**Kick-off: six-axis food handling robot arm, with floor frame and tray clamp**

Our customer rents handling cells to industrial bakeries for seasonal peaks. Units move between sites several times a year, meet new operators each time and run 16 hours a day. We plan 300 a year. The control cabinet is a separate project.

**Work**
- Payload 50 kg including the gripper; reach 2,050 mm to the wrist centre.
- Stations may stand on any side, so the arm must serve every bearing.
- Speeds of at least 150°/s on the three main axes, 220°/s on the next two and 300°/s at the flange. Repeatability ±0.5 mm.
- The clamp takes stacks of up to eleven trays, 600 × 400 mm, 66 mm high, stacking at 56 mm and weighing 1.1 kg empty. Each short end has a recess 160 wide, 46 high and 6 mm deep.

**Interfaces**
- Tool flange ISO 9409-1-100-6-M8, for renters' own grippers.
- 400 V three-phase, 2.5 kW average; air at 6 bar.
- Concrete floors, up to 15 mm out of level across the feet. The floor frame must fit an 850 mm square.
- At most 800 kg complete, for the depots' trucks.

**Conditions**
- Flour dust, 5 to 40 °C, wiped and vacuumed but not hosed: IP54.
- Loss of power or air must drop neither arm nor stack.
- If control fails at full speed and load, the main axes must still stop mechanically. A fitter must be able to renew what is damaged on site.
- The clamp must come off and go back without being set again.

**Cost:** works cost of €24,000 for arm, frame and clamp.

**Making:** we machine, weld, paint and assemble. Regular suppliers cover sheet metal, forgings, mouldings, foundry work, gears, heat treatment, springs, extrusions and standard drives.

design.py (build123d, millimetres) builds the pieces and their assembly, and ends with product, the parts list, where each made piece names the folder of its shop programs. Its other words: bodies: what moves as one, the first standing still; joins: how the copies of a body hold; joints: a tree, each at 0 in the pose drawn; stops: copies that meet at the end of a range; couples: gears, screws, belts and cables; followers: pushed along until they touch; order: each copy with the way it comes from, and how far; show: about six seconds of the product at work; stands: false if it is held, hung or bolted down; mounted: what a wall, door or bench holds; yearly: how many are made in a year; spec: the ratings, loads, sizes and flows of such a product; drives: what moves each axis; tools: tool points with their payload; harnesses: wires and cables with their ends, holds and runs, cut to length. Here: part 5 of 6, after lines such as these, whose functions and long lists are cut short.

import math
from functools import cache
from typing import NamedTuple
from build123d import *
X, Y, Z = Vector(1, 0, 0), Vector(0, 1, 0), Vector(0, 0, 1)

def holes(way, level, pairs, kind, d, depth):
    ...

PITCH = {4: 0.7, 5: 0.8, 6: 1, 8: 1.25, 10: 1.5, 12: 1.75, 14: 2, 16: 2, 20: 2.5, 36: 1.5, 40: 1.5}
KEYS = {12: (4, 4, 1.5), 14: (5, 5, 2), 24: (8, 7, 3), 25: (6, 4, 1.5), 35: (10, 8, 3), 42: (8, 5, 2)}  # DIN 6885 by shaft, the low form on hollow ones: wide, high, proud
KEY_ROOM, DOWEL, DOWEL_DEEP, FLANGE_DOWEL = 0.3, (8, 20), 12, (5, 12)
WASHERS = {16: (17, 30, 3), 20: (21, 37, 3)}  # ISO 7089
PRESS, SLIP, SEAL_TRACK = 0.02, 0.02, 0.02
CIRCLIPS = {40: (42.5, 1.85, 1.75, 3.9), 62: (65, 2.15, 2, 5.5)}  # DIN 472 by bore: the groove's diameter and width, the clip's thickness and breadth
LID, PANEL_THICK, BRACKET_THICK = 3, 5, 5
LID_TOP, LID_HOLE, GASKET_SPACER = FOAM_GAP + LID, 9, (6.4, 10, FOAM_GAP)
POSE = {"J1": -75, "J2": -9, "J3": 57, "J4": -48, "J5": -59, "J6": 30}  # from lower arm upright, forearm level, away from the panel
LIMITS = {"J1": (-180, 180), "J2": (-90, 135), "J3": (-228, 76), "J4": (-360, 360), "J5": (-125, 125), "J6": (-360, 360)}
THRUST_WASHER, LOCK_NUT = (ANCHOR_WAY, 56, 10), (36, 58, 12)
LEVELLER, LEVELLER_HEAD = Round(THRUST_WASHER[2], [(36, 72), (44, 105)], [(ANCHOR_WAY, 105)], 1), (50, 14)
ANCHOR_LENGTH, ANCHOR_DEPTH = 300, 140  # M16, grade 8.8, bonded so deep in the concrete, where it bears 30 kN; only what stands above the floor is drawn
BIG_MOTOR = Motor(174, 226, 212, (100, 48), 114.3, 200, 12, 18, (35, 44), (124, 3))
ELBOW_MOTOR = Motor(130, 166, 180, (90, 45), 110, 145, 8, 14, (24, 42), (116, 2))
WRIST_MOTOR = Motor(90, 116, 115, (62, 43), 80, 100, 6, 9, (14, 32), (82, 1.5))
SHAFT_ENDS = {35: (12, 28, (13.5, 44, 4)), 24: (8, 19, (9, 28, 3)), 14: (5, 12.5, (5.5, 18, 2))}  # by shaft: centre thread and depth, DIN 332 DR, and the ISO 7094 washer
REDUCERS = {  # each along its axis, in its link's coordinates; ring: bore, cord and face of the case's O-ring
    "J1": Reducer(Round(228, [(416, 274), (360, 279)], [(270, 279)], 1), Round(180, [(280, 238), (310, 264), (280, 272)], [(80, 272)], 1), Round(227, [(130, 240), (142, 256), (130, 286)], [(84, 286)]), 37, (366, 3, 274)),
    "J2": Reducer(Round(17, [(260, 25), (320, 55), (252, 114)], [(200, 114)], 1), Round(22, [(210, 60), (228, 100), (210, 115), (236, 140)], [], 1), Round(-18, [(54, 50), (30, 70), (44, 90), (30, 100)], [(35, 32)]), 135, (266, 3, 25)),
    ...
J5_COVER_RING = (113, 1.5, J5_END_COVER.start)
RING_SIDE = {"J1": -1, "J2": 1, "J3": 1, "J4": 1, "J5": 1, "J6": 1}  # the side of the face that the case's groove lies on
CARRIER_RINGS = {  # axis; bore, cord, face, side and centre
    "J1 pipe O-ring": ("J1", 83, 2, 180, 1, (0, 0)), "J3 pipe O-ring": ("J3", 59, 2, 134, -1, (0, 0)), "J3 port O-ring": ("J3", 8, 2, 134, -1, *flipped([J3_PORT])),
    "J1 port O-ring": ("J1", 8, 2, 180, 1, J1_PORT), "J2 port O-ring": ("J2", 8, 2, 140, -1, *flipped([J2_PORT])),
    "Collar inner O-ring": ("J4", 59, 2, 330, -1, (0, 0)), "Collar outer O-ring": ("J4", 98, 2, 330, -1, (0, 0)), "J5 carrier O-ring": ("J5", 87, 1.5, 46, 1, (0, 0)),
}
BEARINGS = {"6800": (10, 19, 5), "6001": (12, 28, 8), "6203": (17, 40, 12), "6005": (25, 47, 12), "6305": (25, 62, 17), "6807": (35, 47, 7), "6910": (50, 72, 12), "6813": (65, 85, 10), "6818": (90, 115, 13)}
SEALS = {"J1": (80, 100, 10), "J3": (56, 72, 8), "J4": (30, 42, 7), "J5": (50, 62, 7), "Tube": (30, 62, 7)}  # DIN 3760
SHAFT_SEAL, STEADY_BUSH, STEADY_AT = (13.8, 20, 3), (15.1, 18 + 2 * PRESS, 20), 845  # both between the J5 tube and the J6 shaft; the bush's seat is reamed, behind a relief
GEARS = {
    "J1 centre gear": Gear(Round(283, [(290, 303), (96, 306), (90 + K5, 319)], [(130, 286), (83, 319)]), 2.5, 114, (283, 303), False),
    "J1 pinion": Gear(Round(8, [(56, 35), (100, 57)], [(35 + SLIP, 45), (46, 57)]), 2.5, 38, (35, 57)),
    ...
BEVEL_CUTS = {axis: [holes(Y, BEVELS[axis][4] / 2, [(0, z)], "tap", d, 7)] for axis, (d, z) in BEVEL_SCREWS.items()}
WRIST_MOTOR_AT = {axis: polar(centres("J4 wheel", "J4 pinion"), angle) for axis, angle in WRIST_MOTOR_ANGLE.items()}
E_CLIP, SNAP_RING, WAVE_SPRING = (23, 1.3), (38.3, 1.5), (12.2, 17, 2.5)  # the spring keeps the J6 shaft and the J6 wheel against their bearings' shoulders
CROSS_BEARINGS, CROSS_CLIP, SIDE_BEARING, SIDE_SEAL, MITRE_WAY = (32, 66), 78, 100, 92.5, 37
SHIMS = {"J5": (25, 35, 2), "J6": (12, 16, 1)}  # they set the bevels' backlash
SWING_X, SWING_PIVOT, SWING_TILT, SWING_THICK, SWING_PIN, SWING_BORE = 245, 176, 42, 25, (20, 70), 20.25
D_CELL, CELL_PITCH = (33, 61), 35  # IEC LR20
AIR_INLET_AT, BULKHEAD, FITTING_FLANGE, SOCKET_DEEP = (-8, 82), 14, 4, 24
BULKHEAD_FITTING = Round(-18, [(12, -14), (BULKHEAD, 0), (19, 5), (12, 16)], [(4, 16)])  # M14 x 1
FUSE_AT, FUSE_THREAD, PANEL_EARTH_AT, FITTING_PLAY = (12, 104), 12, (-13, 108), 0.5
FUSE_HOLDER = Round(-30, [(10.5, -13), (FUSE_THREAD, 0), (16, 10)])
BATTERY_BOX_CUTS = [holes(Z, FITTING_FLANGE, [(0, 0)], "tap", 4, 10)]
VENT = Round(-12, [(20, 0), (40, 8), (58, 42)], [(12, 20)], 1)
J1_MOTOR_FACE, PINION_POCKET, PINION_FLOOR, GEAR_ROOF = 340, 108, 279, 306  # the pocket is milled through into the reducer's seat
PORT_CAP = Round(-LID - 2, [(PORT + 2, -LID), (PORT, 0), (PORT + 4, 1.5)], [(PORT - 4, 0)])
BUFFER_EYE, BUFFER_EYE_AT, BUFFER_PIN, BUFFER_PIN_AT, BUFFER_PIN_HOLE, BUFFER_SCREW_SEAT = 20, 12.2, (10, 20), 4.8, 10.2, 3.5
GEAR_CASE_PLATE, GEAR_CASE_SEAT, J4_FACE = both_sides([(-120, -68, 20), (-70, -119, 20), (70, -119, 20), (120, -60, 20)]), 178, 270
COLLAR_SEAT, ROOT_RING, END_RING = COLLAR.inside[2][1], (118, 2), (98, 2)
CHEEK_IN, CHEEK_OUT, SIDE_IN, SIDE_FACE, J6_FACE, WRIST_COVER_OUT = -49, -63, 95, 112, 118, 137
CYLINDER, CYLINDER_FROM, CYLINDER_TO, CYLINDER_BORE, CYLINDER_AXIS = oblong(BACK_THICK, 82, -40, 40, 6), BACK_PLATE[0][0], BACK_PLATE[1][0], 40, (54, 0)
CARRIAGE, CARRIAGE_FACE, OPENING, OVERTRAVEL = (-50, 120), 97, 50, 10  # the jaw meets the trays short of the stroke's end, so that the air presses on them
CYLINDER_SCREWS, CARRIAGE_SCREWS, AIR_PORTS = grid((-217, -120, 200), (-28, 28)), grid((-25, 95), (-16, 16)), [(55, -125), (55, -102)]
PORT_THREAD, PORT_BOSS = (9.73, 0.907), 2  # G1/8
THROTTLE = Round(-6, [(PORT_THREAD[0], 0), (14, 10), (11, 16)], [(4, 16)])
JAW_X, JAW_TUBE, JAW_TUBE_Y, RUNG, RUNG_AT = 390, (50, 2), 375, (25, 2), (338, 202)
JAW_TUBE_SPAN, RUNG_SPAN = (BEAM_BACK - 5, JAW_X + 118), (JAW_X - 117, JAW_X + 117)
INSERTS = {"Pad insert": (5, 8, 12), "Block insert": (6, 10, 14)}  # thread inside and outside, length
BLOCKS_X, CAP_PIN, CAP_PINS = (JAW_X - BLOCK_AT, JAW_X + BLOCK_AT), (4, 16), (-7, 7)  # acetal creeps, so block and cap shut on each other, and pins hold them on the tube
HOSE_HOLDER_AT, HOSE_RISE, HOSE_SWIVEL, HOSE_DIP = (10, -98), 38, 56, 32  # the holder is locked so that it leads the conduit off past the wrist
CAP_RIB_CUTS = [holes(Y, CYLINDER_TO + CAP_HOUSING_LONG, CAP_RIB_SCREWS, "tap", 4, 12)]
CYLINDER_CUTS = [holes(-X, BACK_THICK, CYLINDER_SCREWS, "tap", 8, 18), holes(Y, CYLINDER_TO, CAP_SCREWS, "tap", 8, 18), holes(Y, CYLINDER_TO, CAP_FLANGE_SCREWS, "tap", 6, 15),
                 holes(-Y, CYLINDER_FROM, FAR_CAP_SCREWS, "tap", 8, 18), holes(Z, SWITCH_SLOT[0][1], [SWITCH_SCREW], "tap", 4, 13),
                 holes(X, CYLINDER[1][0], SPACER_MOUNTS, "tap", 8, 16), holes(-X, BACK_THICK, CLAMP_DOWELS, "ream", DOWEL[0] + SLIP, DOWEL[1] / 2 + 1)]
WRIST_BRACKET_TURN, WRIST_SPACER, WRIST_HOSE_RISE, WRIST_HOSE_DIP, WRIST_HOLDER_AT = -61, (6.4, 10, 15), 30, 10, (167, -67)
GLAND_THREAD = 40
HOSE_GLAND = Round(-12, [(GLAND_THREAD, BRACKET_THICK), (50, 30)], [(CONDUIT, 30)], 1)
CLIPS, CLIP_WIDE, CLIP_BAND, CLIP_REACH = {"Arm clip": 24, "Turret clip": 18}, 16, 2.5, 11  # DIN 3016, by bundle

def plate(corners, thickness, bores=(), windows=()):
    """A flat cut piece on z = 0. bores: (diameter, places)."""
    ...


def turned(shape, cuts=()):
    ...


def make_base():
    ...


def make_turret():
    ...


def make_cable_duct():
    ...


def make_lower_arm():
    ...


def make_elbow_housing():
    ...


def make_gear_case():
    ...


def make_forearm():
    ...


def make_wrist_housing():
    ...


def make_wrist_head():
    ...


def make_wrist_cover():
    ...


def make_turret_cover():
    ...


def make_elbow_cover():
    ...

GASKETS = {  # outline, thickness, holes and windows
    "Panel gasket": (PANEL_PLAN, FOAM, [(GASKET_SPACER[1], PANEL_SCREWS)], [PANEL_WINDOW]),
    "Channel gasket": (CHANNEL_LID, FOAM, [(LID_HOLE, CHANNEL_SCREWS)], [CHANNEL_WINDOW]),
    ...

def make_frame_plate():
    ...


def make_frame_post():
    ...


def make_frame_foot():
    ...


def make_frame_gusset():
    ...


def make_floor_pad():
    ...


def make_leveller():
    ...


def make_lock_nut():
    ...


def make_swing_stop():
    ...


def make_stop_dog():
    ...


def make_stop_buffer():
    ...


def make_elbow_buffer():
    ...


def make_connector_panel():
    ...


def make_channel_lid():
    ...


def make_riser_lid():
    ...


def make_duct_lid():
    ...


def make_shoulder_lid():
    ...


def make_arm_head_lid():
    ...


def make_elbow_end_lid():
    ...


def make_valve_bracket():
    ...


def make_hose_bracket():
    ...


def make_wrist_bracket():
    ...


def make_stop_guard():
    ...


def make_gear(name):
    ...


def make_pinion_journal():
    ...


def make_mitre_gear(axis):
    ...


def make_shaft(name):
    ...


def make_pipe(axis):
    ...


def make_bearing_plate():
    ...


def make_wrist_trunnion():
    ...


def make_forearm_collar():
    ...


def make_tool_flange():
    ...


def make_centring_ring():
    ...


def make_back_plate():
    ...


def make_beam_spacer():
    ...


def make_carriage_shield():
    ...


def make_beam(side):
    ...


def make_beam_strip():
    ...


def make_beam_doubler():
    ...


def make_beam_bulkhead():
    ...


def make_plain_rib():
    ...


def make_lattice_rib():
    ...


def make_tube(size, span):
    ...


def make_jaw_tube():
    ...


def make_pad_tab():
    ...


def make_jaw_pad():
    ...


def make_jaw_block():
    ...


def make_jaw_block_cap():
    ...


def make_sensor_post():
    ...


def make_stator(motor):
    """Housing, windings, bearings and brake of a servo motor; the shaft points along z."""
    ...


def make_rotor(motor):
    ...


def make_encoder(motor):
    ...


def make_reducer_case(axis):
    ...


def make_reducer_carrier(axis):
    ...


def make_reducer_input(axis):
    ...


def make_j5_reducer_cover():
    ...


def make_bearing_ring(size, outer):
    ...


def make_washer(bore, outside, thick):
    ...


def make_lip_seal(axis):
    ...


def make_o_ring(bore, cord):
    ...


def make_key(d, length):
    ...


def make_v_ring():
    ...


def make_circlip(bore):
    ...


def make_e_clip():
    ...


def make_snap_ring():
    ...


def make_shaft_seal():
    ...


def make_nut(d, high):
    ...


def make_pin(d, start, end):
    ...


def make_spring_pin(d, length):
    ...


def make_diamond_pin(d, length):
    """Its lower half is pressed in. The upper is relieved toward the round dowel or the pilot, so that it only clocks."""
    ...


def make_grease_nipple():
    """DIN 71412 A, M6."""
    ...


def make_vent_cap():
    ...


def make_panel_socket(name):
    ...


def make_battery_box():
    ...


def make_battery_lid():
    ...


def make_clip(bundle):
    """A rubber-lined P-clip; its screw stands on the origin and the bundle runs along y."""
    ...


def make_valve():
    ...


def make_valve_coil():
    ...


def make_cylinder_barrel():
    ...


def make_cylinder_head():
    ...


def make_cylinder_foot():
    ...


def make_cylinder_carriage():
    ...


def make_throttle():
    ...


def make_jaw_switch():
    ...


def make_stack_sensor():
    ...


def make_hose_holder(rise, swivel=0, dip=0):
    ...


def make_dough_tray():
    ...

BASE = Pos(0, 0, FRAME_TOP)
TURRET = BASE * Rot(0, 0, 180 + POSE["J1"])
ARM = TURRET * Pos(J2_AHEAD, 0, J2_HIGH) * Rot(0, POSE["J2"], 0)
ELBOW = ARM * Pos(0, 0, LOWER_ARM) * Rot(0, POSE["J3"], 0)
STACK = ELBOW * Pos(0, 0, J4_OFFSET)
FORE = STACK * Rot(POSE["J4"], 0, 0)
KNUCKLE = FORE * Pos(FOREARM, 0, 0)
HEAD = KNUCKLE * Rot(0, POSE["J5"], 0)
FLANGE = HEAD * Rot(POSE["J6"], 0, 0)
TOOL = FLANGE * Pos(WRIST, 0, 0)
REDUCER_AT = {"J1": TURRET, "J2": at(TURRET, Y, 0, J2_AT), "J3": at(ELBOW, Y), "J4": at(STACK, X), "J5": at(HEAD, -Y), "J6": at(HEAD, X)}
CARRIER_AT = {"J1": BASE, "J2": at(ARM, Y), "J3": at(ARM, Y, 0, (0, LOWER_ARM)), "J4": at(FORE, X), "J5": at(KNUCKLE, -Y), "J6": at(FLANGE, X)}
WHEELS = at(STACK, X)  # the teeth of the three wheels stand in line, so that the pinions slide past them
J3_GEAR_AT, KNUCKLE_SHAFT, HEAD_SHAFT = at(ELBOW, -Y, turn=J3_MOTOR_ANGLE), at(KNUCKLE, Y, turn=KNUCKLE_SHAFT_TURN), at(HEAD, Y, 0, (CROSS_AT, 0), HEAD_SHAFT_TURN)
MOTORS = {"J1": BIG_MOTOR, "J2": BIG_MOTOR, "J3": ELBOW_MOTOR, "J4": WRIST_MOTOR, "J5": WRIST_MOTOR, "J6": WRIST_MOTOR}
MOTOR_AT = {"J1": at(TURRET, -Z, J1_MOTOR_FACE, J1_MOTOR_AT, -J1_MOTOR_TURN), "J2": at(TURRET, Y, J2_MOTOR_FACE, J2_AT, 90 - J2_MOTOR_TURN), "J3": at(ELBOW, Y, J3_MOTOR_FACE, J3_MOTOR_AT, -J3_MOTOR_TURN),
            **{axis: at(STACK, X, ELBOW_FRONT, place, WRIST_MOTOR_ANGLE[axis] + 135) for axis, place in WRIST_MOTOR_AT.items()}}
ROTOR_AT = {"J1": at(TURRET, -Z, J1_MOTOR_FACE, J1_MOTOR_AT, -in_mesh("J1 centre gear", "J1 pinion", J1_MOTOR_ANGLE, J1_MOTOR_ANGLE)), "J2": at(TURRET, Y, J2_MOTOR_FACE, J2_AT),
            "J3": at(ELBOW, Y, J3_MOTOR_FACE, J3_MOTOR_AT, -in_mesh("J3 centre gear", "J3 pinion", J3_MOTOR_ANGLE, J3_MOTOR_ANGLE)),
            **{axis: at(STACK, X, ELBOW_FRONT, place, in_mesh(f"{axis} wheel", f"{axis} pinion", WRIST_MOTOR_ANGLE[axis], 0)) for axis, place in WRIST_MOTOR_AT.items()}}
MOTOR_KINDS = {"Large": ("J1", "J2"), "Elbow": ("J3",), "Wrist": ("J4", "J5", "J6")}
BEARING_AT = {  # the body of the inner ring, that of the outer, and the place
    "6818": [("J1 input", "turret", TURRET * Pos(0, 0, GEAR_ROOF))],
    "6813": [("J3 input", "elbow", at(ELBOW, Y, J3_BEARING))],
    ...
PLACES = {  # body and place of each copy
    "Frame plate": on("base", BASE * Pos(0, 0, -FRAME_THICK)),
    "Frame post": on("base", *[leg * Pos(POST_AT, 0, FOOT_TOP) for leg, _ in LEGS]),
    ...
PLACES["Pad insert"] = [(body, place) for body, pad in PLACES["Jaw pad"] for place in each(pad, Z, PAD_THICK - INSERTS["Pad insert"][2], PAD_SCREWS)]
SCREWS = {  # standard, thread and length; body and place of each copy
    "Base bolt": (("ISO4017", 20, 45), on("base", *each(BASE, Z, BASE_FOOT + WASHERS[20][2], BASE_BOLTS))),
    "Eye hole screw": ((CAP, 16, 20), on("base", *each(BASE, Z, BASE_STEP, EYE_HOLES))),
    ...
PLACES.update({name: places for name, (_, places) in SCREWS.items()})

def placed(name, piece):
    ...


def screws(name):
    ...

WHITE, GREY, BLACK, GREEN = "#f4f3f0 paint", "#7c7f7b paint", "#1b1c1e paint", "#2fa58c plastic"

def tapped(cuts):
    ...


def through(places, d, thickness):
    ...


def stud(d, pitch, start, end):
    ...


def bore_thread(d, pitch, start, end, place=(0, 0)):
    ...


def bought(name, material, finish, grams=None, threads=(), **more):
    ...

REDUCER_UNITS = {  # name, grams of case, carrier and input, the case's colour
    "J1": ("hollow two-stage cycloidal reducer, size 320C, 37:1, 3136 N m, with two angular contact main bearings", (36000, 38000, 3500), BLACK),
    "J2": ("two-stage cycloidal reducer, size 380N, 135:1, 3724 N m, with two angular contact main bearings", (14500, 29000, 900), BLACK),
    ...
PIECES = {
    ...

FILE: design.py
    **{f"{kind} pinion washer": bought("large washer ISO 7094, {}x{}x{}".format(*SHAFT_ENDS[MOTORS[axes[0]].shaft[0]][2]), "steel", "zinc steel") for kind, axes in MOTOR_KINDS.items()},
    **{name: bought(f"internal circlip DIN 472 {bore}x{CIRCLIPS[bore][2]}", "spring steel", "blackened steel", flexible=True) for name, bore in (("Small circlip", 40), ("Large circlip", 62))},
    **{f"{kind} motor O-ring": {"bought": "ORING {}x{}".format(*MOTORS[axes[0]].ring)} for kind, axes in MOTOR_KINDS.items()},
    **{f"Bearing {size} {ring}": {"bought": f"BEARING {size}"} if size in ("6800", "6001", "6203", "6005") else {"bought": "deep groove ball bearing {}, {}x{}x{}".format(size + {"6305": "-2RS", "6807": " C3", "6910": " C3"}.get(size, ""), *sizes), "material": "steel", "finish": "steel"}
       for size, sizes in BEARINGS.items() for ring in ("inner", "outer")},
    **{f"{axis} lip seal": bought("shaft seal DIN 3760 AS {}x{}x{}".format(*sizes), "rubber FKM", "black rubber", sizes[0] // 2) for axis, sizes in SEALS.items()},
    **{name: bought("parallel key DIN 6885 A {}x{}x{}".format(*KEYS[d][:2], length), "steel", "steel") for name, d, length in (("Tube key", 25, 14), ("Shaft key", 12, 18), ("Mitre key", 14, 14), ("Spur key", 14, 18))},
    **{name: bought(f"rubber-lined P-clip DIN 3016, {d} mm", "steel", "black rubber", 20) for name, d in CLIPS.items()},
    "Large mitre gear": bought("mitre gear module 2, 25 teeth, carburised and lapped, keyed bore 25", "steel", "steel", 120, tapped(BEVEL_CUTS["J5"])),
    "Small mitre gear": bought("mitre gear module 1.5, 22 teeth, carburised and lapped, keyed bore 14", "steel", "steel", 60, tapped(BEVEL_CUTS["J6"])),
    "Large shim": bought("shim ring DIN 988 25x35x2", "steel", "steel"), "Small shim": bought("shim ring 12x16x1", "steel", "steel"),
    "Wheel snap ring": bought("external snap ring SW 35", "spring steel", "blackened steel", flexible=True),
    "Wave spring": bought("multi-wave spring 12.2x17 with shim ends, free length 5, 60 N at 2.5", "spring steel", "steel", 1),
    "Shaft seal": bought("sealing ring G 14x20x3", "rubber NBR", "black rubber", 1), "Steady bush": bought("oil-filled sintered bronze bush 15x18x20", "sintered bronze", "bronze", 10),
    "Gear clip": {"bought": "DIN6799 12"}, "Dowel": {"bought": "ISO2338 {}x{}".format(*DOWEL)},
    "Swing pin": bought("hardened dowel pin ISO 8734 {}x{}".format(*SWING_PIN), "steel", "steel"), "Buffer pin": bought("heavy slotted spring pin ISO 8752 {}x{}".format(*BUFFER_PIN), "spring steel", "blackened steel"),
    **{name: bought("diamond locating pin {}x{}".format(*size), "steel", "steel") for name, size in (("Diamond dowel", DOWEL), ("Flange dowel", FLANGE_DOWEL))},
    "Cap pin": bought("coiled spring pin ISO 8750 {}x{}, A2".format(*CAP_PIN), "stainless steel", "stainless steel"),
    **{name: bought(f"self-locking solid thread insert M{d} in M{outer}, {long} long, A2", "stainless steel", "stainless steel", threads=through([(0, 0)], d, long) + stud(outer, PITCH[outer], long, 0)) for name, (d, outer, long) in INSERTS.items()},
    "Anchor stud": bought(f"bonded anchor M16 8.8 with resin capsule, {ANCHOR_LENGTH} long, set {ANCHOR_DEPTH} deep in the concrete", "steel", "zinc steel", threads=stud(16, PITCH[16], 0, ANCHOR_DEPTH - ANCHOR_LENGTH)),
    "Anchor washer": {"bought": "ISO7089 M16"}, "Anchor nut": {"bought": "ISO4032 M16"}, "Base washer": {"bought": "ISO7089 M20"},
    "Gasket spacer": bought("spacer ring {}x{}x{}".format(*GASKET_SPACER), "stainless steel", "stainless steel"), "J5 reducer cover": bought(REDUCER_UNITS["J5"][0], "aluminium", WHITE, 170),
    "Leveller": bought("hollow levelling screw M36x1.5", "steel", "blackened steel", 720, stud(36, 1.5, LEVELLER.start, LEVELLER.outside[0][1])),
    "Leveller lock nut": bought("slotted round lock nut M36x1.5", "steel", "blackened steel", 140, through([(0, 0)], 36, LOCK_NUT[2])),
    "Thrust washer": bought("hardened thrust washer {}x{}x{}".format(*THRUST_WASHER), "steel", "blackened steel", 170),
    "Grease nipple": bought("grease nipple DIN 71412 A M6", "steel", "zinc steel", 3, stud(6, 1, 0, -5.5)),
    "Vent cap": bought("breather cap M20", "PA6", "#f4f3f0 plastic", 60, stud(20, PITCH[20], 0, VENT.start)),
    "V-ring": bought("V-ring seal VA 90", "rubber NBR", "black rubber", 15), "Port cap": bought("blind grommet for a 22 hole", "rubber EPDM", "black rubber", 2),
    "Fuse holder": bought("panel fuse holder M12x1, with fuse 5x20 T 0.5 A", "PA6", "black plastic", 9, stud(FUSE_THREAD, 1, 0, FUSE_HOLDER.outside[0][1])),
    "Fuse holder nut": {"bought": "ISO4035 M12x1"}, "Fitting nut": {"bought": "ISO4035 M14x1"}, "Earth nut": {"bought": "ISO7040 M6"},
    "Gland nut": bought(f"gland lock nut M{GLAND_THREAD}x1.5", "PA6", "black plastic", 12, through([(0, 0)], GLAND_THREAD, 7)),
    "Panel socket": bought("heavy-duty bulkhead socket, size 10B, 42 crimp contacts 10 A 250 V, and earth", "aluminium", "#9a9da0 paint", 210),
    "Power socket": bought("heavy-duty bulkhead socket, size 24B, with crimp modules: two 4 x 40 A 830 V, two 8 x 16 A 400 V, one 12 x 10 A 250 V, and earth", "aluminium", "#9a9da0 paint", 380),
    "Battery box": bought("panel battery box for four D cells, 6 V", "PA6", "black plastic", 130, tapped(BATTERY_BOX_CUTS)),
    "Battery lid": bought("battery box lid with contact springs", "PA6", "black plastic", 25), "Battery cell": bought("alkaline cell LR20 1.5 V", "steel", "steel", 140),
    "Air bulkhead": bought("push-in bulkhead union for 6 mm hose, M14x1", "brass", "nickel", 25, stud(BULKHEAD, 1, 0, BULKHEAD_FITTING.outside[0][1])),
    "Tool socket": bought("M12 panel socket, 8 pins, M14x1", "brass", "nickel", 22, stud(BULKHEAD, 1, 0, BULKHEAD_FITTING.outside[0][1])),
    **{name: bought("5/2 solenoid valve 24 V 1 W, size 18, spring return, with silencers, push-in fittings, non-return fitting at P and a moulded lead", material, finish, grams)
       for name, material, finish, grams in (("Valve", "aluminium", "aluminium", 70), ("Valve coil", "PA6", "black plastic", 20))},
    "Hose gland": bought(f"conduit gland NW29, M{GLAND_THREAD}x1.5", "PA6", "black plastic", 35, stud(GLAND_THREAD, 1.5, BRACKET_THICK, HOSE_GLAND.start)),
    "Hose holder": bought("conduit holder NW29 with a lockable swivel foot and ball insert", "PA6", "black plastic", 70),
    "Wrist hose holder": bought("conduit holder NW29 with a lockable ball insert", "PA6", "black plastic", 60),
    "Wrist bracket spacer": bought("spacer sleeve {}x{}x{}".format(*WRIST_SPACER), "stainless steel", "stainless steel"),
    "Stack sensor": bought("diffuse photoelectric sensor 24 V, M8 socket", "ABS", "#3a3c40 plastic", 20),
    "Jaw switch": bought("magnetic cylinder position sensor 24 V, sensing length 80, two taught switching outputs, M8 socket", "PA6", "black plastic", 25),
    "Throttle": bought("one-way throttle G1/8, meter-out, for 6 mm hose", "brass", "nickel", 20, stud(*PORT_THREAD, 0, THROTTLE.start)),

    **{name: bought("rodless pneumatic cylinder, bore 40, stroke 60, 6 bar, with magnet piston, two ball rails size 15 and four long blocks of 9 kN", "aluminium", finish, grams, threads) for name, finish, grams, threads in (
        ("Cylinder barrel", "aluminium", 3800, tapped(CYLINDER_CUTS) + [thread for place in AIR_PORTS for thread in bore_thread(*PORT_THREAD, CYLINDER[2][1] + PORT_BOSS, CYLINDER[2][1] - 6, place)]),
        ("Cylinder head", BLACK, 550, tapped(CAP_RIB_CUTS)), ("Cylinder foot", BLACK, 300, []),
        ("Cylinder carriage", "aluminium", 1950, tapped([holes(X, CARRIAGE_FACE, CARRIAGE_SCREWS, "tap", 8, 14.9)])))},
    "Dough tray": bought("stacking dough tray 600 x 400", "PP", "#7a2430 plastic", 1100, prop=True),
}


if __name__ == "__main__":
    assembly = Compound(children=[
        *placed("Frame plate", make_frame_plate()),  # Frame plate
        *placed("Frame post", make_frame_post()),  # Frame post
        *placed("Frame foot", make_frame_foot()),  # Frame foot
        *placed("Frame gusset", make_frame_gusset()),  # Frame gusset
        *placed("Floor pad", make_floor_pad()),  # Floor pad
        *placed("Leveller", make_leveller()),  # Leveller
        *placed("Leveller lock nut", make_lock_nut()),  # Leveller lock nut
        *placed("Thrust washer", make_washer(*THRUST_WASHER)),  # Thrust washer
        *placed("Anchor stud", make_pin(16, ANCHOR_DEPTH - ANCHOR_LENGTH, 0)),  # Anchor stud
        *placed("Anchor washer", make_washer(*WASHERS[16])),  # Anchor washer
        *placed("Anchor nut", make_nut(16, 14.8)),  # Anchor nut
        *placed("Base", make_base()),  # Base
        *placed("Base washer", make_washer(*WASHERS[20])),  # Base washer
        *placed("Stop guard", make_stop_guard()),  # Stop guard
        *placed("Swing stop", make_swing_stop()),  # Swing stop
        *placed("Swing pin", make_pin(SWING_PIN[0] + PRESS, 0, SWING_PIN[1])),  # Swing pin
        *placed("Connector panel", make_connector_panel()),  # Connector panel
        *placed("Panel gasket", plate(*GASKETS["Panel gasket"])),  # Panel gasket
        *placed("Gasket spacer", make_washer(*GASKET_SPACER)),  # Gasket spacer
        *placed("Fuse holder", turned(FUSE_HOLDER)),  # Fuse holder
        *placed("Fuse holder nut", make_nut(FUSE_THREAD, 6)),  # Fuse holder nut
        *placed("Earth nut", make_nut(6, 7)),  # Earth nut
        *placed("Fitting nut", make_nut(BULKHEAD, 7)),  # Fitting nut
        *placed("Panel socket", make_panel_socket("Panel socket")),  # Panel socket
        *placed("Power socket", make_panel_socket("Power socket")),  # Power socket
        *placed("Battery box", make_battery_box()),  # Battery box
        *placed("Battery cell", make_pin(D_CELL[0], 0, D_CELL[1])),  # Battery cell
        *placed("Battery lid", make_battery_lid()),  # Battery lid
        *placed("Air bulkhead", turned(BULKHEAD_FITTING)),  # Air bulkhead
        *placed("Tool socket", turned(BULKHEAD_FITTING._replace(inside=[]))),  # Tool socket
        *placed("J1 cable pipe", make_pipe("J1")),  # J1 cable pipe
        *placed("J1 centre gear", make_gear("J1 centre gear")),  # J1 centre gear
        *placed("J1 lip seal", make_lip_seal("J1")),  # J1 lip seal
        *placed("Turret", make_turret()),  # Turret
        *placed("Turret gasket", plate(*GASKETS["Turret gasket"])),  # Turret gasket
        *placed("Turret cover", make_turret_cover()),  # Turret cover
        *placed("Channel gasket", plate(*GASKETS["Channel gasket"])),  # Channel gasket
        *placed("Channel lid", make_channel_lid()),  # Channel lid
        *placed("Riser gasket", plate(*GASKETS["Riser gasket"])),  # Riser gasket
        *placed("Riser lid", make_riser_lid()),  # Riser lid
        *placed("Vent cap", make_vent_cap()),  # Vent cap
        *placed("Cable duct", make_cable_duct()),  # Cable duct
        *placed("Duct gasket", plate(*GASKETS["Duct gasket"])),  # Duct gasket
        *placed("Duct lid", make_duct_lid()),  # Duct lid
        *placed("Stop dog", make_stop_dog()),  # Stop dog
        *placed("Stop buffer", make_stop_buffer()),  # Stop buffer
        *placed("Lower arm", make_lower_arm()),  # Lower arm
        *placed("V-ring", make_v_ring()),  # V-ring
        *placed("Elbow buffer", make_elbow_buffer()),  # Elbow buffer
        *placed("Buffer pin", make_spring_pin(*BUFFER_PIN)),  # Buffer pin
        *placed("Shoulder gasket", plate(*GASKETS["Shoulder gasket"])),  # Shoulder gasket
        *placed("Shoulder lid", make_shoulder_lid()),  # Shoulder lid
        *placed("Arm head gasket", plate(*GASKETS["Arm head gasket"])),  # Arm head gasket
        *placed("Arm head lid", make_arm_head_lid()),  # Arm head lid
        *placed("Port cap", turned(PORT_CAP)),  # Port cap
        *placed("J3 cable pipe", make_pipe("J3")),  # J3 cable pipe
        *placed("J3 centre gear", make_gear("J3 centre gear")),  # J3 centre gear
        *placed("J3 lip seal", make_lip_seal("J3")),  # J3 lip seal
        *placed("Elbow housing", make_elbow_housing()),  # Elbow housing
        *placed("Elbow gasket", plate(*GASKETS["Elbow gasket"])),  # Elbow gasket
        *placed("Elbow cover", make_elbow_cover()),  # Elbow cover
        *placed("End lid gasket", plate(*GASKETS["End lid gasket"])),  # End lid gasket
        *placed("Elbow end lid", make_elbow_end_lid()),  # Elbow end lid
        *placed("Valve bracket", make_valve_bracket()),  # Valve bracket
        *placed("Valve", make_valve()),  # Valve
        *placed("Valve coil", make_valve_coil()),  # Valve coil
        *placed("Hose bracket", make_hose_bracket()),  # Hose bracket
        *placed("Hose gland", turned(HOSE_GLAND)),  # Hose gland
        *placed("Gland nut", make_nut(GLAND_THREAD, 7)),  # Gland nut
        *placed("Wrist bracket spacer", make_washer(*WRIST_SPACER)),  # Wrist bracket spacer
        *placed("Wrist bracket", make_wrist_bracket()),  # Wrist bracket
        *placed("Wrist hose holder", make_hose_holder(WRIST_HOSE_RISE, dip=WRIST_HOSE_DIP)),  # Wrist hose holder
        *placed("Gear case", make_gear_case()),  # Gear case
        *placed("Bearing plate", make_bearing_plate()),  # Bearing plate
        *placed("J4 wheel", make_gear("J4 wheel")),  # J4 wheel
        *placed("J5 wheel", make_gear("J5 wheel")),  # J5 wheel
        *placed("J6 wheel", make_gear("J6 wheel")),  # J6 wheel
        *placed("Wheel snap ring", make_snap_ring()),  # Wheel snap ring
        *placed("Pinion journal", make_pinion_journal()),  # Pinion journal
        *placed("J1 pinion", make_gear("J1 pinion")),  # J1 pinion
        *placed("J3 pinion", make_gear("J3 pinion")),  # J3 pinion
        *placed("J4 pinion", make_gear("J4 pinion")),  # J4 pinion
        *placed("J5 pinion", make_gear("J5 pinion")),  # J5 pinion
        *placed("J6 pinion", make_gear("J6 pinion")),  # J6 pinion
        *placed("Large pinion washer", make_washer(*SHAFT_ENDS[35][2])),  # Large pinion washer
        *placed("Elbow pinion washer", make_washer(*SHAFT_ENDS[24][2])),  # Elbow pinion washer
        *placed("Wrist pinion washer", make_washer(*SHAFT_ENDS[14][2])),  # Wrist pinion washer
        *placed("Forearm collar", make_forearm_collar()),  # Forearm collar
        *placed("J4 lip seal", make_lip_seal("J4")),  # J4 lip seal
        *placed("Forearm O-ring", make_o_ring(*ROOT_RING)),  # Forearm O-ring
        *placed("Wrist O-ring", make_o_ring(*END_RING)),  # Wrist O-ring
        *placed("Forearm", make_forearm()),  # Forearm
        *placed("J5 drive tube", make_shaft("J5 drive tube")),  # J5 drive tube
        *placed("J6 drive shaft", make_shaft("J6 drive shaft")),  # J6 drive shaft
        *placed("Wave spring", make_washer(*WAVE_SPRING)),  # Wave spring
        *placed("Shaft seal", make_shaft_seal()),  # Shaft seal
        *placed("Steady bush", make_washer(*STEADY_BUSH)),  # Steady bush
        *placed("Tube lip seal", make_lip_seal("Tube")),  # Tube lip seal
        *placed("Wrist housing", make_wrist_housing()),  # Wrist housing
        *placed("J5 lip seal", make_lip_seal("J5")),  # J5 lip seal
        *placed("Wrist trunnion", make_wrist_trunnion()),  # Wrist trunnion
        *placed("Large circlip", make_circlip(62)),  # Large circlip
        *placed("Small circlip", make_circlip(40)),  # Small circlip
        *placed("Large mitre gear", make_mitre_gear("J5")),  # Large mitre gear
        *placed("Small mitre gear", make_mitre_gear("J6")),  # Small mitre gear
        *placed("Large shim", make_washer(*SHIMS["J5"])),  # Large shim
        *placed("Small shim", make_washer(*SHIMS["J6"])),  # Small shim
        *placed("Cross shaft", make_shaft("Cross shaft")),  # Cross shaft
        *placed("Wrist spur gear", make_gear("Wrist spur gear")),  # Wrist spur gear
        *placed("Gear clip", make_e_clip()),  # Gear clip
        *placed("Tube key", make_key(25, 14)),  # Tube key
        *placed("Shaft key", make_key(12, 18)),  # Shaft key
        *placed("Mitre key", make_key(14, 14)),  # Mitre key
        *placed("Spur key", make_key(14, 18)),  # Spur key
        *placed("Wrist head", make_wrist_head()),  # Wrist head
        *placed("Wrist gasket", plate(*GASKETS["Wrist gasket"])),  # Wrist gasket
        *placed("Wrist cover", make_wrist_cover()),  # Wrist cover
        *placed("Tool flange", make_tool_flange()),  # Tool flange
        *placed("Dowel", make_pin(DOWEL[0], 0, DOWEL[1])),  # Dowel
        *placed("Diamond dowel", make_diamond_pin(*DOWEL)),  # Diamond dowel
        *placed("Flange dowel", make_diamond_pin(*FLANGE_DOWEL)),  # Flange dowel
        *placed("Grease nipple", make_grease_nipple()),  # Grease nipple
        *placed("Arm clip", make_clip(CLIPS["Arm clip"])),  # Arm clip
        *placed("Turret clip", make_clip(CLIPS["Turret clip"])),  # Turret clip
        *placed("J1 reducer case", make_reducer_case("J1")),  # J1 reducer case
        *placed("J2 reducer case", make_reducer_case("J2")),  # J2 reducer case
        *placed("J3 reducer case", make_reducer_case("J3")),  # J3 reducer case
        *placed("J4 reducer case", make_reducer_case("J4")),  # J4 reducer case
        *placed("J5 reducer case", make_reducer_case("J5")),  # J5 reducer case
        *placed("J6 reducer case", make_reducer_case("J6")),  # J6 reducer case
        *placed("J5 reducer cover", make_j5_reducer_cover()),  # J5 reducer cover
        *placed("J5 cover O-ring", make_o_ring(*J5_COVER_RING[:2])),  # J5 cover O-ring
        *placed("J1 reducer carrier", make_reducer_carrier("J1")),  # J1 reducer carrier
        *placed("J2 reducer carrier", make_reducer_carrier("J2")),  # J2 reducer carrier
        *placed("J3 reducer carrier", make_reducer_carrier("J3")),  # J3 reducer carrier
        *placed("J4 reducer carrier", make_reducer_carrier("J4")),  # J4 reducer carrier
        *placed("J5 reducer carrier", make_reducer_carrier("J5")),  # J5 reducer carrier
        *placed("J6 reducer carrier", make_reducer_carrier("J6")),  # J6 reducer carrier
        *placed("J1 reducer input", make_reducer_input("J1")),  # J1 reducer input
        *placed("J2 reducer input", make_reducer_input("J2")),  # J2 reducer input
        *placed("J3 reducer input", make_reducer_input("J3")),  # J3 reducer input
        *placed("J4 reducer input", make_reducer_input("J4")),  # J4 reducer input
        *placed("J5 reducer input", make_reducer_input("J5")),  # J5 reducer input
        *placed("J6 reducer input", make_reducer_input("J6")),  # J6 reducer input
        *placed("J1 O-ring", make_o_ring(*REDUCERS["J1"].ring[:2])),  # J1 O-ring
        *placed("J2 O-ring", make_o_ring(*REDUCERS["J2"].ring[:2])),  # J2 O-ring
        *placed("J3 O-ring", make_o_ring(*REDUCERS["J3"].ring[:2])),  # J3 O-ring
        *placed("J4 O-ring", make_o_ring(*REDUCERS["J4"].ring[:2])),  # J4 O-ring
        *placed("J5 O-ring", make_o_ring(*REDUCERS["J5"].ring[:2])),  # J5 O-ring
        *placed("J6 O-ring", make_o_ring(*REDUCERS["J6"].ring[:2])),  # J6 O-ring
        *placed("J1 pipe O-ring", make_o_ring(*CARRIER_RINGS["J1 pipe O-ring"][1:3])),  # J1 pipe O-ring
        *placed("J3 pipe O-ring", make_o_ring(*CARRIER_RINGS["J3 pipe O-ring"][1:3])),  # J3 pipe O-ring
        *placed("J1 port O-ring", make_o_ring(*CARRIER_RINGS["J1 port O-ring"][1:3])),  # J1 port O-ring
        *placed("J2 port O-ring", make_o_ring(*CARRIER_RINGS["J2 port O-ring"][1:3])),  # J2 port O-ring
        *placed("J3 port O-ring", make_o_ring(*CARRIER_RINGS["J3 port O-ring"][1:3])),  # J3 port O-ring
        *placed("Collar inner O-ring", make_o_ring(*CARRIER_RINGS["Collar inner O-ring"][1:3])),  # Collar inner O-ring
        *placed("Collar outer O-ring", make_o_ring(*CARRIER_RINGS["Collar outer O-ring"][1:3])),  # Collar outer O-ring
        *placed("J5 carrier O-ring", make_o_ring(*CARRIER_RINGS["J5 carrier O-ring"][1:3])),  # J5 carrier O-ring
        *placed("Large motor", make_stator(BIG_MOTOR)),  # Large motor
        *placed("Large encoder", make_encoder(BIG_MOTOR)),  # Large encoder
        *placed("Elbow motor", make_stator(ELBOW_MOTOR)),  # Elbow motor
        *placed("Elbow encoder", make_encoder(ELBOW_MOTOR)),  # Elbow encoder
        *placed("Wrist motor", make_stator(WRIST_MOTOR)),  # Wrist motor
        *placed("Wrist encoder", make_encoder(WRIST_MOTOR)),  # Wrist encoder
        *placed("Large motor O-ring", make_o_ring(*BIG_MOTOR.ring)),  # Large motor O-ring
        *placed("Elbow motor O-ring", make_o_ring(*ELBOW_MOTOR.ring)),  # Elbow motor O-ring
        *placed("Wrist motor O-ring", make_o_ring(*WRIST_MOTOR.ring)),  # Wrist motor O-ring
        *placed("Large rotor", make_rotor(BIG_MOTOR)),  # Large rotor
        *placed("Elbow rotor", make_rotor(ELBOW_MOTOR)),  # Elbow rotor
        *placed("Wrist rotor", make_rotor(WRIST_MOTOR)),  # Wrist rotor
        *placed("Bearing 6818 inner", make_bearing_ring("6818", False)),  # Bearing 6818 inner
        *placed("Bearing 6818 outer", make_bearing_ring("6818", True)),  # Bearing 6818 outer
        *placed("Bearing 6813 inner", make_bearing_ring("6813", False)),  # Bearing 6813 inner
        *placed("Bearing 6813 outer", make_bearing_ring("6813", True)),  # Bearing 6813 outer
        *placed("Bearing 6807 inner", make_bearing_ring("6807", False)),  # Bearing 6807 inner
        *placed("Bearing 6807 outer", make_bearing_ring("6807", True)),  # Bearing 6807 outer
        *placed("Bearing 6910 inner", make_bearing_ring("6910", False)),  # Bearing 6910 inner
        *placed("Bearing 6910 outer", make_bearing_ring("6910", True)),  # Bearing 6910 outer
        *placed("Bearing 6005 inner", make_bearing_ring("6005", False)),  # Bearing 6005 inner
        *placed("Bearing 6005 outer", make_bearing_ring("6005", True)),  # Bearing 6005 outer
        *placed("Bearing 6305 inner", make_bearing_ring("6305", False)),  # Bearing 6305 inner
        *placed("Bearing 6305 outer", make_bearing_ring("6305", True)),  # Bearing 6305 outer
        *placed("Bearing 6800 inner", make_bearing_ring("6800", False)),  # Bearing 6800 inner
        *placed("Bearing 6800 outer", make_bearing_ring("6800", True)),  # Bearing 6800 outer
        *placed("Bearing 6001 inner", make_bearing_ring("6001", False)),  # Bearing 6001 inner
        *placed("Bearing 6001 outer", make_bearing_ring("6001", True)),  # Bearing 6001 outer
        *placed("Bearing 6203 inner", make_bearing_ring("6203", False)),  # Bearing 6203 inner
        *placed("Bearing 6203 outer", make_bearing_ring("6203", True)),  # Bearing 6203 outer
        *placed("Centring ring", make_centring_ring()),  # Centring ring
        *placed("Back plate", make_back_plate()),  # Back plate
        *placed("Cylinder barrel", make_cylinder_barrel()),  # Cylinder barrel
        *placed("Cylinder head", make_cylinder_head()),  # Cylinder head
        *placed("Cylinder foot", make_cylinder_foot()),  # Cylinder foot
        *placed("Beam spacer", make_beam_spacer()),  # Beam spacer
        *placed("Fixed beam", make_beam("fixed")),  # Fixed beam
        *placed("Cylinder carriage", make_cylinder_carriage()),  # Cylinder carriage
        *placed("Carriage shield", make_carriage_shield()),  # Carriage shield
        *placed("Moving beam", make_beam("moving")),  # Moving beam
        *placed("Beam strip", make_beam_strip()),  # Beam strip
        *placed("Beam doubler", make_beam_doubler()),  # Beam doubler
        *placed("Beam bulkhead", make_beam_bulkhead()),  # Beam bulkhead
        *placed("Jaw tube", make_jaw_tube()),  # Jaw tube
        *placed("Jaw rung", make_tube(RUNG, RUNG_SPAN)),  # Jaw rung
        *placed("Jaw rib", make_plain_rib()),  # Jaw rib
        *placed("Jaw lattice rib", make_lattice_rib()),  # Jaw lattice rib
        *placed("Jaw pad", make_jaw_pad()),  # Jaw pad
        *placed("Pad tab", make_pad_tab()),  # Pad tab
        *placed("Jaw block", make_jaw_block()),  # Jaw block
        *placed("Jaw block cap", make_jaw_block_cap()),  # Jaw block cap
        *placed("Pad insert", make_washer(*INSERTS["Pad insert"])),  # Pad insert
        *placed("Block insert", make_washer(*INSERTS["Block insert"])),  # Block insert
        *placed("Cap pin", make_washer(CAP_PIN[0] / 2, *CAP_PIN)),  # Cap pin
        *placed("Sensor post", make_sensor_post()),  # Sensor post
        *placed("Stack sensor", make_stack_sensor()),  # Stack sensor
        *placed("Jaw switch", make_jaw_switch()),  # Jaw switch
        *placed("Throttle", make_throttle()),  # Throttle
        *placed("Hose holder", make_hose_holder(HOSE_RISE, HOSE_SWIVEL, HOSE_DIP)),  # Hose holder
        *placed("Dough tray", make_dough_tray()),  # Dough tray
        *screws("Base bolt"),  # Base bolt
        *screws("Eye hole screw"),  # Eye hole screw
        *screws("Guard screw"),  # Guard screw
        *screws("Earth screw"),  # Earth screw
        *screws("Swing pin screw"),  # Swing pin screw
        *screws("Earth stud"),  # Earth stud
        *screws("Panel screw"),  # Panel screw
        *screws("Socket screw"),  # Socket screw
        *screws("Battery lid screw"),  # Battery lid screw
        *screws("J1 carrier screw"),  # J1 carrier screw
        *screws("J1 case screw"),  # J1 case screw
        *screws("J1 pipe screw"),  # J1 pipe screw
        *screws("J1 gear screw"),  # J1 gear screw
        *screws("J1 motor screw"),  # J1 motor screw
        *screws("J1 grease plug"),  # J1 grease plug
        *screws("J2 case screw"),  # J2 case screw
        *screws("J2 carrier screw"),  # J2 carrier screw
        *screws("J2 motor screw"),  # J2 motor screw
        *screws("Buffer screw"),  # Buffer screw
        *screws("Elbow buffer screw"),  # Elbow buffer screw
        *screws("Duct screw"),  # Duct screw
        *screws("J3 case screw"),  # J3 case screw
        *screws("J3 carrier screw"),  # J3 carrier screw
        *screws("J3 pipe screw"),  # J3 pipe screw
        *screws("J3 gear screw"),  # J3 gear screw
        *screws("J3 motor screw"),  # J3 motor screw
        *screws("Wrist motor screw"),  # Wrist motor screw
        *screws("Gear case screw"),  # Gear case screw
        *screws("Wrist holder screw"),  # Wrist holder screw
        *screws("Wrist bracket screw"),  # Wrist bracket screw
        *screws("Hose bracket screw"),  # Hose bracket screw
        *screws("J4 case screw"),  # J4 case screw
        *screws("J4 carrier screw"),  # J4 carrier screw
        *screws("Forearm screw"),  # Forearm screw
        *screws("Wrist screw"),  # Wrist screw
        *screws("J5 case screw"),  # J5 case screw
        *screws("J5 carrier screw"),  # J5 carrier screw
        *screws("Wrist cover screw"),  # Wrist cover screw
        *screws("J6 case screw"),  # J6 case screw
        *screws("J6 carrier screw with thread lock"),  # J6 carrier screw with thread lock
        *screws("Large pinion screw"),  # Large pinion screw
        *screws("Elbow pinion screw"),  # Elbow pinion screw
        *screws("Wrist pinion screw"),  # Wrist pinion screw
        *screws("Large mitre screw"),  # Large mitre screw
        *screws("Small mitre screw"),  # Small mitre screw
        *screws("Bearing plate screw"),  # Bearing plate screw
        *screws("Grease plug"),  # Grease plug
        *screws("Clip screw"),  # Clip screw
        *screws("Turret cover screw"),  # Turret cover screw
        *screws("Rim blanking screw"),  # Rim blanking screw
        *screws("Elbow cover screw"),  # Elbow cover screw
        *screws("Channel lid screw"),  # Channel lid screw
        *screws("Riser lid screw"),  # Riser lid screw
        *screws("Duct lid screw"),  # Duct lid screw
        *screws("Arm lid screw"),  # Arm lid screw
        *screws("End lid screw"),  # End lid screw
        *screws("Valve bracket screw"),  # Valve bracket screw
        *screws("Valve screw"),  # Valve screw
        *screws("Tool screw"),  # Tool screw
        *screws("Cylinder head screw"),  # Cylinder head screw
        *screws("Cylinder flange screw"),  # Cylinder flange screw
        *screws("Cylinder rib screw"),  # Cylinder rib screw
        *screws("Cylinder screw"),  # Cylinder screw
        *screws("Back plate screw"),  # Back plate screw
        *screws("Spacer screw"),  # Spacer screw
        *screws("Beam screw"),  # Beam screw
        *screws("Pad screw"),  # Pad screw
        *screws("Block screw"),  # Block screw
        *screws("Post screw"),  # Post screw
        *screws("Sensor screw"),  # Sensor screw
        *screws("Switch screw"),  # Switch screw
        *screws("Holder screw"),  # Holder screw
    ])


# ---------------------------------------------------------------- Joins and joints
def copies(*names):
    """All copies of each piece; a copy or a group stands for itself."""
    return [copy for name in names for copy in ([f"{name}-{k + 1}" for k in range(len(PLACES[name]))] if name in PLACES else [name])]


def some(name, *numbers):
    return [f"{name}-{k}" for k in numbers]


def point(link, *place):
    return [round(value, 3) for value in (link * Pos(*place or (0, 0, 0))).position]


def along(link, way):
    return [round(value, 6) for value in (link * Pos(way)).position - link.position]


def joined(kind, names, others):
    """Shares the first copies out evenly among the others."""
    names, others = copies(*names), copies(*others)
    return [[name, others[k * len(others) // len(names)], kind] for k, name in enumerate(names)]


def motor_copy(axis, part):
    return next(f"{kind} {part}-{axes.index(axis) + 1}" for kind, axes in MOTOR_KINDS.items() if axis in axes)


BODIES = {}
for piece, places in PLACES.items():
    for copy, (body, _) in zip(copies(piece), places):
        BODIES.setdefault(body, []).append(copy)
BEARING_SEATS = {  # the shaft and the housing that each is pressed into; an outer ring that slides in has none
    "6818": (["J1 centre gear"], ["Turret"]), "6813": (["J3 centre gear"], ["Elbow housing"]), "6807": (["J5 wheel"], ["Bearing plate"]), "6005": (["J6 wheel"], ["Gear case"]),
    "6910": (["Wrist trunnion"], ["Wrist head"]), "6305": (["J5 drive tube"],), "6800": (["Pinion journal"],), "6001": (["J6 drive shaft"],), "6203": (["Cross shaft"],),
}
JOINS = [
    *joined("weld", ["Frame post"], ["Frame plate"]), *joined("weld", ["Frame foot"], ["Frame post"]), *joined("weld", ["Frame gusset"], ["Frame foot"]), *joined("weld", ["Frame gusset"], ["Frame post"]),
    *joined("weld", ["Beam strip"], ["Moving beam", "Moving beam", "Fixed beam"]), *[join for name in ("Jaw tube", "Beam doubler", "Beam bulkhead") for join in joined("weld", [name], ["Moving beam", "Fixed beam"])],
    *joined("weld", ["Jaw rib"], ["Jaw tube"]), *joined("weld", ["Jaw lattice rib"], ["Jaw tube"]), *joined("weld", ["Pad tab"], some("Jaw rib", 1, 2, 1, 2, 3, 4, 3, 4)),
    *[join for ribs in ("Jaw rib", "Jaw lattice rib") for rungs in ((1, 3), (2, 4)) for join in joined("weld", [ribs], some("Jaw rung", *rungs))],
    *joined("press", ["Cap pin"], ["Jaw block cap"]), *joined("press", ["Cap pin"], ["Jaw tube"]),
    *[join for size, seats in BEARING_SEATS.items() for ring, seat in zip(("inner", "outer"), seats) for join in joined("press", [f"Bearing {size} {ring}"], seat)],
    *joined("press", ["Swing pin", "Stop dog"], ["Base", "Turret"]), *joined("press", ["V-ring", "Buffer pin"], ["Lower arm"]), *joined("snap", ["Port cap"], ["Arm head lid"]),
    *joined("press", ["J4 wheel"], ["J4 reducer input"]), *joined("press", ["Wrist trunnion"], ["Wrist housing"]), *joined("press", ["Pinion journal"], ["J4 pinion"]),
    # The last mitre gear slides onto the J6 reducer, which no press may load. The others have a light transition fit; keys and set screws hold them
    *joined("press", ["Large mitre gear"], ["J5 drive tube", "J5 reducer input"]), *joined("press", some("Small mitre gear", 1, 2, 3), ["J6 drive shaft", "Cross shaft"]),
    *joined("press", [f"{axis} lip seal" for axis in SEALS], ["Turret", "Elbow housing", "Forearm collar", "Wrist head", "Wrist housing"]), *joined("press", ["Shaft seal", "Steady bush"], ["J5 drive tube"]),
    *joined("press", ["Diamond dowel", "Dowel", "Flange dowel"], ["Elbow housing", "Forearm collar", "Wrist housing", "Back plate", "Elbow housing", "Tool flange", "Back plate", "J6 reducer carrier"]),
]
AXES = {"J1": ("base", "turret", TURRET, Z), "J2": ("turret", "lower arm", ARM, Y), "J3": ("lower arm", "elbow", ELBOW, Y),
        "J4": ("elbow", "forearm", FORE, X), "J5": ("forearm", "wrist", HEAD, Y), "J6": ("wrist", "flange", FLANGE, X)}
SPINDLES = {  # what turns inside: its link, a place on its axis, and its way
    "J1 input": ("turret", TURRET * Pos(0, 0, GEAR_ROOF), Z), "J1 rotor": ("turret", ROTOR_AT["J1"], -Z), "J2 rotor": ("turret", ROTOR_AT["J2"], Z),
    "J3 input": ("elbow", ELBOW, Y), "J4 input": ("elbow", STACK * Pos(J4_FACE, 0, 0), X), **{f"{axis} rotor": ("elbow", ROTOR_AT[axis], Z) for axis in ("J3", *WRIST_MOTOR_AT)},
    "J5 tube": ("elbow", BEARING_AT["6807"][0][2], Z), "J6 shaft": ("elbow", BEARING_AT["6005"][0][2], Z), "J5 input": ("forearm", KNUCKLE * Pos(0, CHEEK_OUT, 0), Y),
    "knuckle shaft": ("wrist", HEAD * Pos(0, SIDE_BEARING, 0), Y), "head shaft": ("wrist", HEAD_SHAFT * Pos(0, 0, CROSS_BEARINGS[0]), Z), "J6 input": ("wrist", HEAD * Pos(J6_FACE, 0, 0), X),
}
JOINTS = [
    *[{"name": axis, "type": "hinge", "on": parent, "moves": child, "at": point(REDUCER_AT[axis], 0, 0, REDUCERS[axis].carrier.outside[1][1]), "axis": along(link, way), "range": [end - POSE[axis] for end in LIMITS[axis]]}
      for axis, (parent, child, link, way) in AXES.items()],
    {"name": "jaw", "type": "slide", "on": "flange", "moves": "jaw", "at": point(TOOL, CYLINDER_AXIS[0], 0, 0), "axis": along(TOOL, Y), "range": [0, OPENING]},  # empty, it shuts by the overtravel more
    {"name": "swing stop", "type": "hinge", "on": "base", "moves": "swing stop", "at": point(BASE, SWING_X, 0, SWING_PIVOT), "axis": along(BASE, X), "range": [0, 2 * SWING_TILT]},
    *[{"name": name, "type": "hinge", "on": parent, "moves": name, "at": point(link), "axis": along(link, way)} for name, (parent, link, way) in SPINDLES.items()],
]


def reduced(axis, sign=1, output="carrier"):
    return {"follows": PLACES[f"{axis} reducer input"][0][0], "drive": axis, "ratio": sign * REDUCERS[axis].ratio, "between": copies(f"{axis} reducer input", f"{axis} reducer {output}"), "unit": True}


def geared(axis, wheel):
    return {"follows": f"{axis} rotor", "drive": PLACES[wheel][0][0], "ratio": -GEARS[wheel].teeth / GEARS[f"{axis} pinion"].teeth, "between": copies(f"{axis} pinion", wheel)}


COUPLES = [
    reduced("J1", -1), geared("J1", "J1 centre gear"), reduced("J2"), reduced("J3", -1), geared("J3", "J3 centre gear"), reduced("J4"), geared("J4", "J4 wheel"),
    reduced("J5", -1, "cover"), {"follows": "J5 tube", "drive": "J5 input", "ratio": -1, "between": some("Large mitre gear", 1, 2)}, geared("J5", "J5 wheel"),
    reduced("J6"), {"follows": "head shaft", "drive": "J6 input", "ratio": -1, "between": some("Small mitre gear", 3, 4)},
    {"follows": "knuckle shaft", "drive": "head shaft", "ratio": -1, "between": some("Wrist spur gear", 1, 2)},
    {"follows": "J6 shaft", "drive": "knuckle shaft", "ratio": -1, "between": some("Small mitre gear", 1, 2)}, geared("J6", "J6 wheel"),
]
RATINGS = {"J1": (2790, 5000, 175), "J2": (3480, 7500, 175), "J3": (1370, 3400, 175), "J4": (290, 700, 250), "J5": (280, 700, 250), "J6": (190, 450, 355)}  # N m lasting and at peak, degrees a second
STOPS = [
    {"joint": "jaw", "at": 0, "between": ["Jaw pad-2", "Dough tray-1"]}, {"joint": "jaw", "at": OPENING, "between": copies("Cylinder carriage", "Cylinder barrel")},
    *[{"joint": "swing stop", "at": angle, "between": copies("Swing stop", "Base")} for angle in (0, 2 * SWING_TILT)],
]
FOLLOWERS = [{"joint": "swing stop", "between": copies("Swing stop", "Stop dog"), "pushed": True}]
DRIVES = [  # the J6 motor turns with J4 as well as with J5
    *[{"joint": axis, "by": [motor_copy(axis, "motor"), motor_copy(axis, "rotor")], "rated": rated, "peak": peak, "speed": speed, "brake": True, **{"J5": {"with": "J4"}, "J6": {"with": "J5"}}.get(axis, {})}
      for axis, (rated, peak, speed) in RATINGS.items()],
    {"joint": "jaw", "by": copies("Cylinder barrel", "Cylinder carriage"), "rated": 680, "peak": 750, "speed": 200},
]


# ---------------------------------------------------------------- Order of assembly
def put(link, way, travel, *names):
    return {"put": copies(*names), "from": along(link, way), "travel": travel}


def drive_in(*names):
    """Screws and fittings that go in side by side, along their own axis."""
    name, number = copies(*names)[0].rsplit("-", 1)
    return put(PLACES[name][int(number) - 1][1], Z, SCREWS[name][0][2] + 15 if name in SCREWS else 30, *names)


def from_both_sides(name, link, lift, aside):
    """Copies that come in from the left and the right, and then along their own axis."""
    sides = {copy: math.copysign(1, (link.inverse() * place).position.Y) for copy, (_, place) in zip(copies(name), PLACES[name])}
    return [{"put": [copy for copy in sides if sides[copy] == side], "path": [along(PLACES[name][0][1], Z * lift), along(link, Y * side * aside)]} for side in (1, -1)]


def group(name, first, *steps):
    return {"group": name, "steps": [{"put": copies(*first)}, *steps]}


def bearing(size, number=1):
    return [f"Bearing {size} {ring}-{number}" for ring in ("inner", "outer")]


def reducer_group(axis, *steps):
    return group(f"{axis} reducer", [f"{axis} reducer {part}" for part in ("case", "carrier", "input")], put(REDUCER_AT[axis], Z * -RING_SIDE[axis], 150, f"{axis} O-ring"),
                 *[put(CARRIER_AT[axis], Z * -side, 40, name) for name, (owner, *_, side, _) in CARRIER_RINGS.items() if owner == axis], *steps)


def motor_group(axis):
    return group(f"{axis} motor", [motor_copy(axis, part) for part in ("motor", "rotor", "encoder")], put(MOTOR_AT[axis], Z, 70, motor_copy(axis, "motor O-ring")),
                 *([] if axis == "J2" else [put(MOTOR_AT[axis], Z, 70, copy) for copy in (f"{axis} pinion", motor_copy(axis, "pinion washer"), motor_copy(axis, "pinion screw"))]),
                 *[put(MOTOR_AT[axis], Z, 30, *names) for names in (["Pinion journal"], bearing("6800")) if axis == "J4"])


def cross_shaft_group(name, link, k, *steps):
    return group(name, some("Cross shaft", k), put(link, -Z, 40, *bearing("6203", 2 * k - 1)), put(link, Z, 70, *bearing("6203", 2 * k)),
                 put(link, X, 20, f"Mitre key-{k + 1}"), put(link, -Z, 30, f"Small mitre gear-{k + 1}"), drive_in(f"Small mitre screw-{k + 1}"), *steps)


def plug_steps(*numbers):
    return [drive_in(plug) for plug in some("Grease plug", *numbers)]

def clip_steps(*numbers):
    return [put(PLACES["Clip screw"][k - 1][1], Z, 90, copies(*names)[k - 1]) for k in numbers for names in (CLIPS, ["Clip screw"])]


def with_inserts(name, insert):
    count = len(PLACES[insert]) // len(PLACES[name])
    return [group(copy.lower(), [copy], drive_in(*copies(insert)[k * count:(k + 1) * count])) for k, copy in enumerate(copies(name))]


def jaw_group(name, link, k, beam, strips):
    pair, four, eight = (range((k - 1) * count + 1, k * count + 1) for count in (2, 4, 8))
    return group(name, some("Jaw tube", k), *[put(link, X, 320, copy) for copy in (f"Jaw lattice rib-{pair[0]}", *some("Jaw rib", *pair), f"Jaw lattice rib-{pair[1]}")],
                 put(link, X, 260, *some("Jaw rung", *pair)), put(link, -Y, 30, *some("Pad tab", *four)), put(link, -X, 110, beam),
                 put(TOOL, -Z, 90, *some("Beam doubler", *pair)), put(TOOL, -Z, 90, f"Beam bulkhead-{k}"), put(TOOL, -Z, 40, *some("Beam strip", *strips)),
                 *[put(link, -Y, 30, pad) for pad in some("@jaw pad", *pair)], drive_in(*some("Pad screw", *eight)),
                 *[put(link, -Y, 90, half) for half in some("@jaw block", *pair)], put(link, Y, 50, *some("Jaw block cap", *pair)),
                 *[drive_in(*some(fastener, *four)) for fastener in ("Block screw", "Cap pin")])


ORDER = [
    *[motor_group(axis) for axis in MOTORS],
    reducer_group("J1", put(BASE, Z, 20, "J1 centre gear"), drive_in("J1 gear screw"), put(BASE, Z, 30, *bearing("6818"))),
    reducer_group("J2"),
    reducer_group("J3", put(ELBOW, -Y, 20, "J3 centre gear"), drive_in("J3 gear screw"), put(ELBOW, -Y, 30, *bearing("6813"))),
    reducer_group("J4", put(STACK, -X, 30, "J4 wheel")),  # the anvil backs the input through the carrier's bore
    reducer_group("J5", put(HEAD, Y, 40, "Large mitre gear-2"), drive_in("Large mitre screw-2"), drive_in("J5 cover O-ring")),
    reducer_group("J6", put(HEAD, -X, 30, "Small mitre gear-4"), drive_in("Small mitre screw-4")),
    group("turret", ["Turret"], put(BASE, -Z, 50, "Stop dog"), put(BASE, -Z, 80, "J1 lip seal"), put(BASE, -Z, 80, "@J1 reducer"), drive_in("J1 case screw"), put(BASE, -Z, 180, "J1 cable pipe"), drive_in("J1 pipe screw")),
    group("elbow", ["Elbow housing"], put(ELBOW, Y, 240, "J3 lip seal"), put(ELBOW, Y, 240, "@J3 reducer"), drive_in("J3 case screw"), put(ELBOW, Y, 260, "J3 cable pipe"), drive_in("J3 pipe screw"),
          *clip_steps(4), put(ELBOW, -Y, 330, "@J3 motor"), drive_in("J3 motor screw"), put(STACK, X, 30, "Dowel-1", "Diamond dowel-1"), drive_in("Grease nipple-2")),
    group("J6 wheel", ["J6 wheel"], put(STACK, -X, 30, *bearing("6005"))),
    group("J5 wheel", ["Bearing plate"], put(STACK, X, 20, *bearing("6807")), put(STACK, -X, 20, "J5 wheel"), put(STACK, X, 20, "Wheel snap ring")),
    group("gear case", ["Gear case"], put(STACK, X, 110, "@J6 wheel"), put(STACK, X, 80, "@J5 wheel"), drive_in("Bearing plate screw"), put(STACK, X, 60, "@J4 reducer"), drive_in("J4 case screw"), drive_in("Grease nipple-3"), *plug_steps(2)),
    group("J6 shaft", ["J6 drive shaft"], put(WHEELS, X, 20, "Mitre key-1"), put(FORE, X, 40, "Small mitre gear-1"), drive_in("Small mitre screw-1"), put(FORE, X, 20, "Small shim"), put(FORE, X, 20, *bearing("6001"))),
    group("J5 tube", ["J5 drive tube"], put(FORE, X, 170, "Steady bush"), put(FORE, X, 60, *bearing("6305")), put(FORE, X, 40, "Large shim"), put(WHEELS, X, 30, "Tube key"), put(FORE, X, 40, "Large mitre gear-1"), drive_in("Large mitre screw-1")),
    group("collar", ["Forearm collar"], put(FORE, -X, 20, "J4 lip seal"), put(FORE, X, 20, "Forearm O-ring", "Diamond dowel-2")),
    cross_shaft_group("knuckle shaft", KNUCKLE_SHAFT, 1, put(HEAD, Y, 110, "Wrist trunnion")),
    cross_shaft_group("head shaft", HEAD_SHAFT, 2),
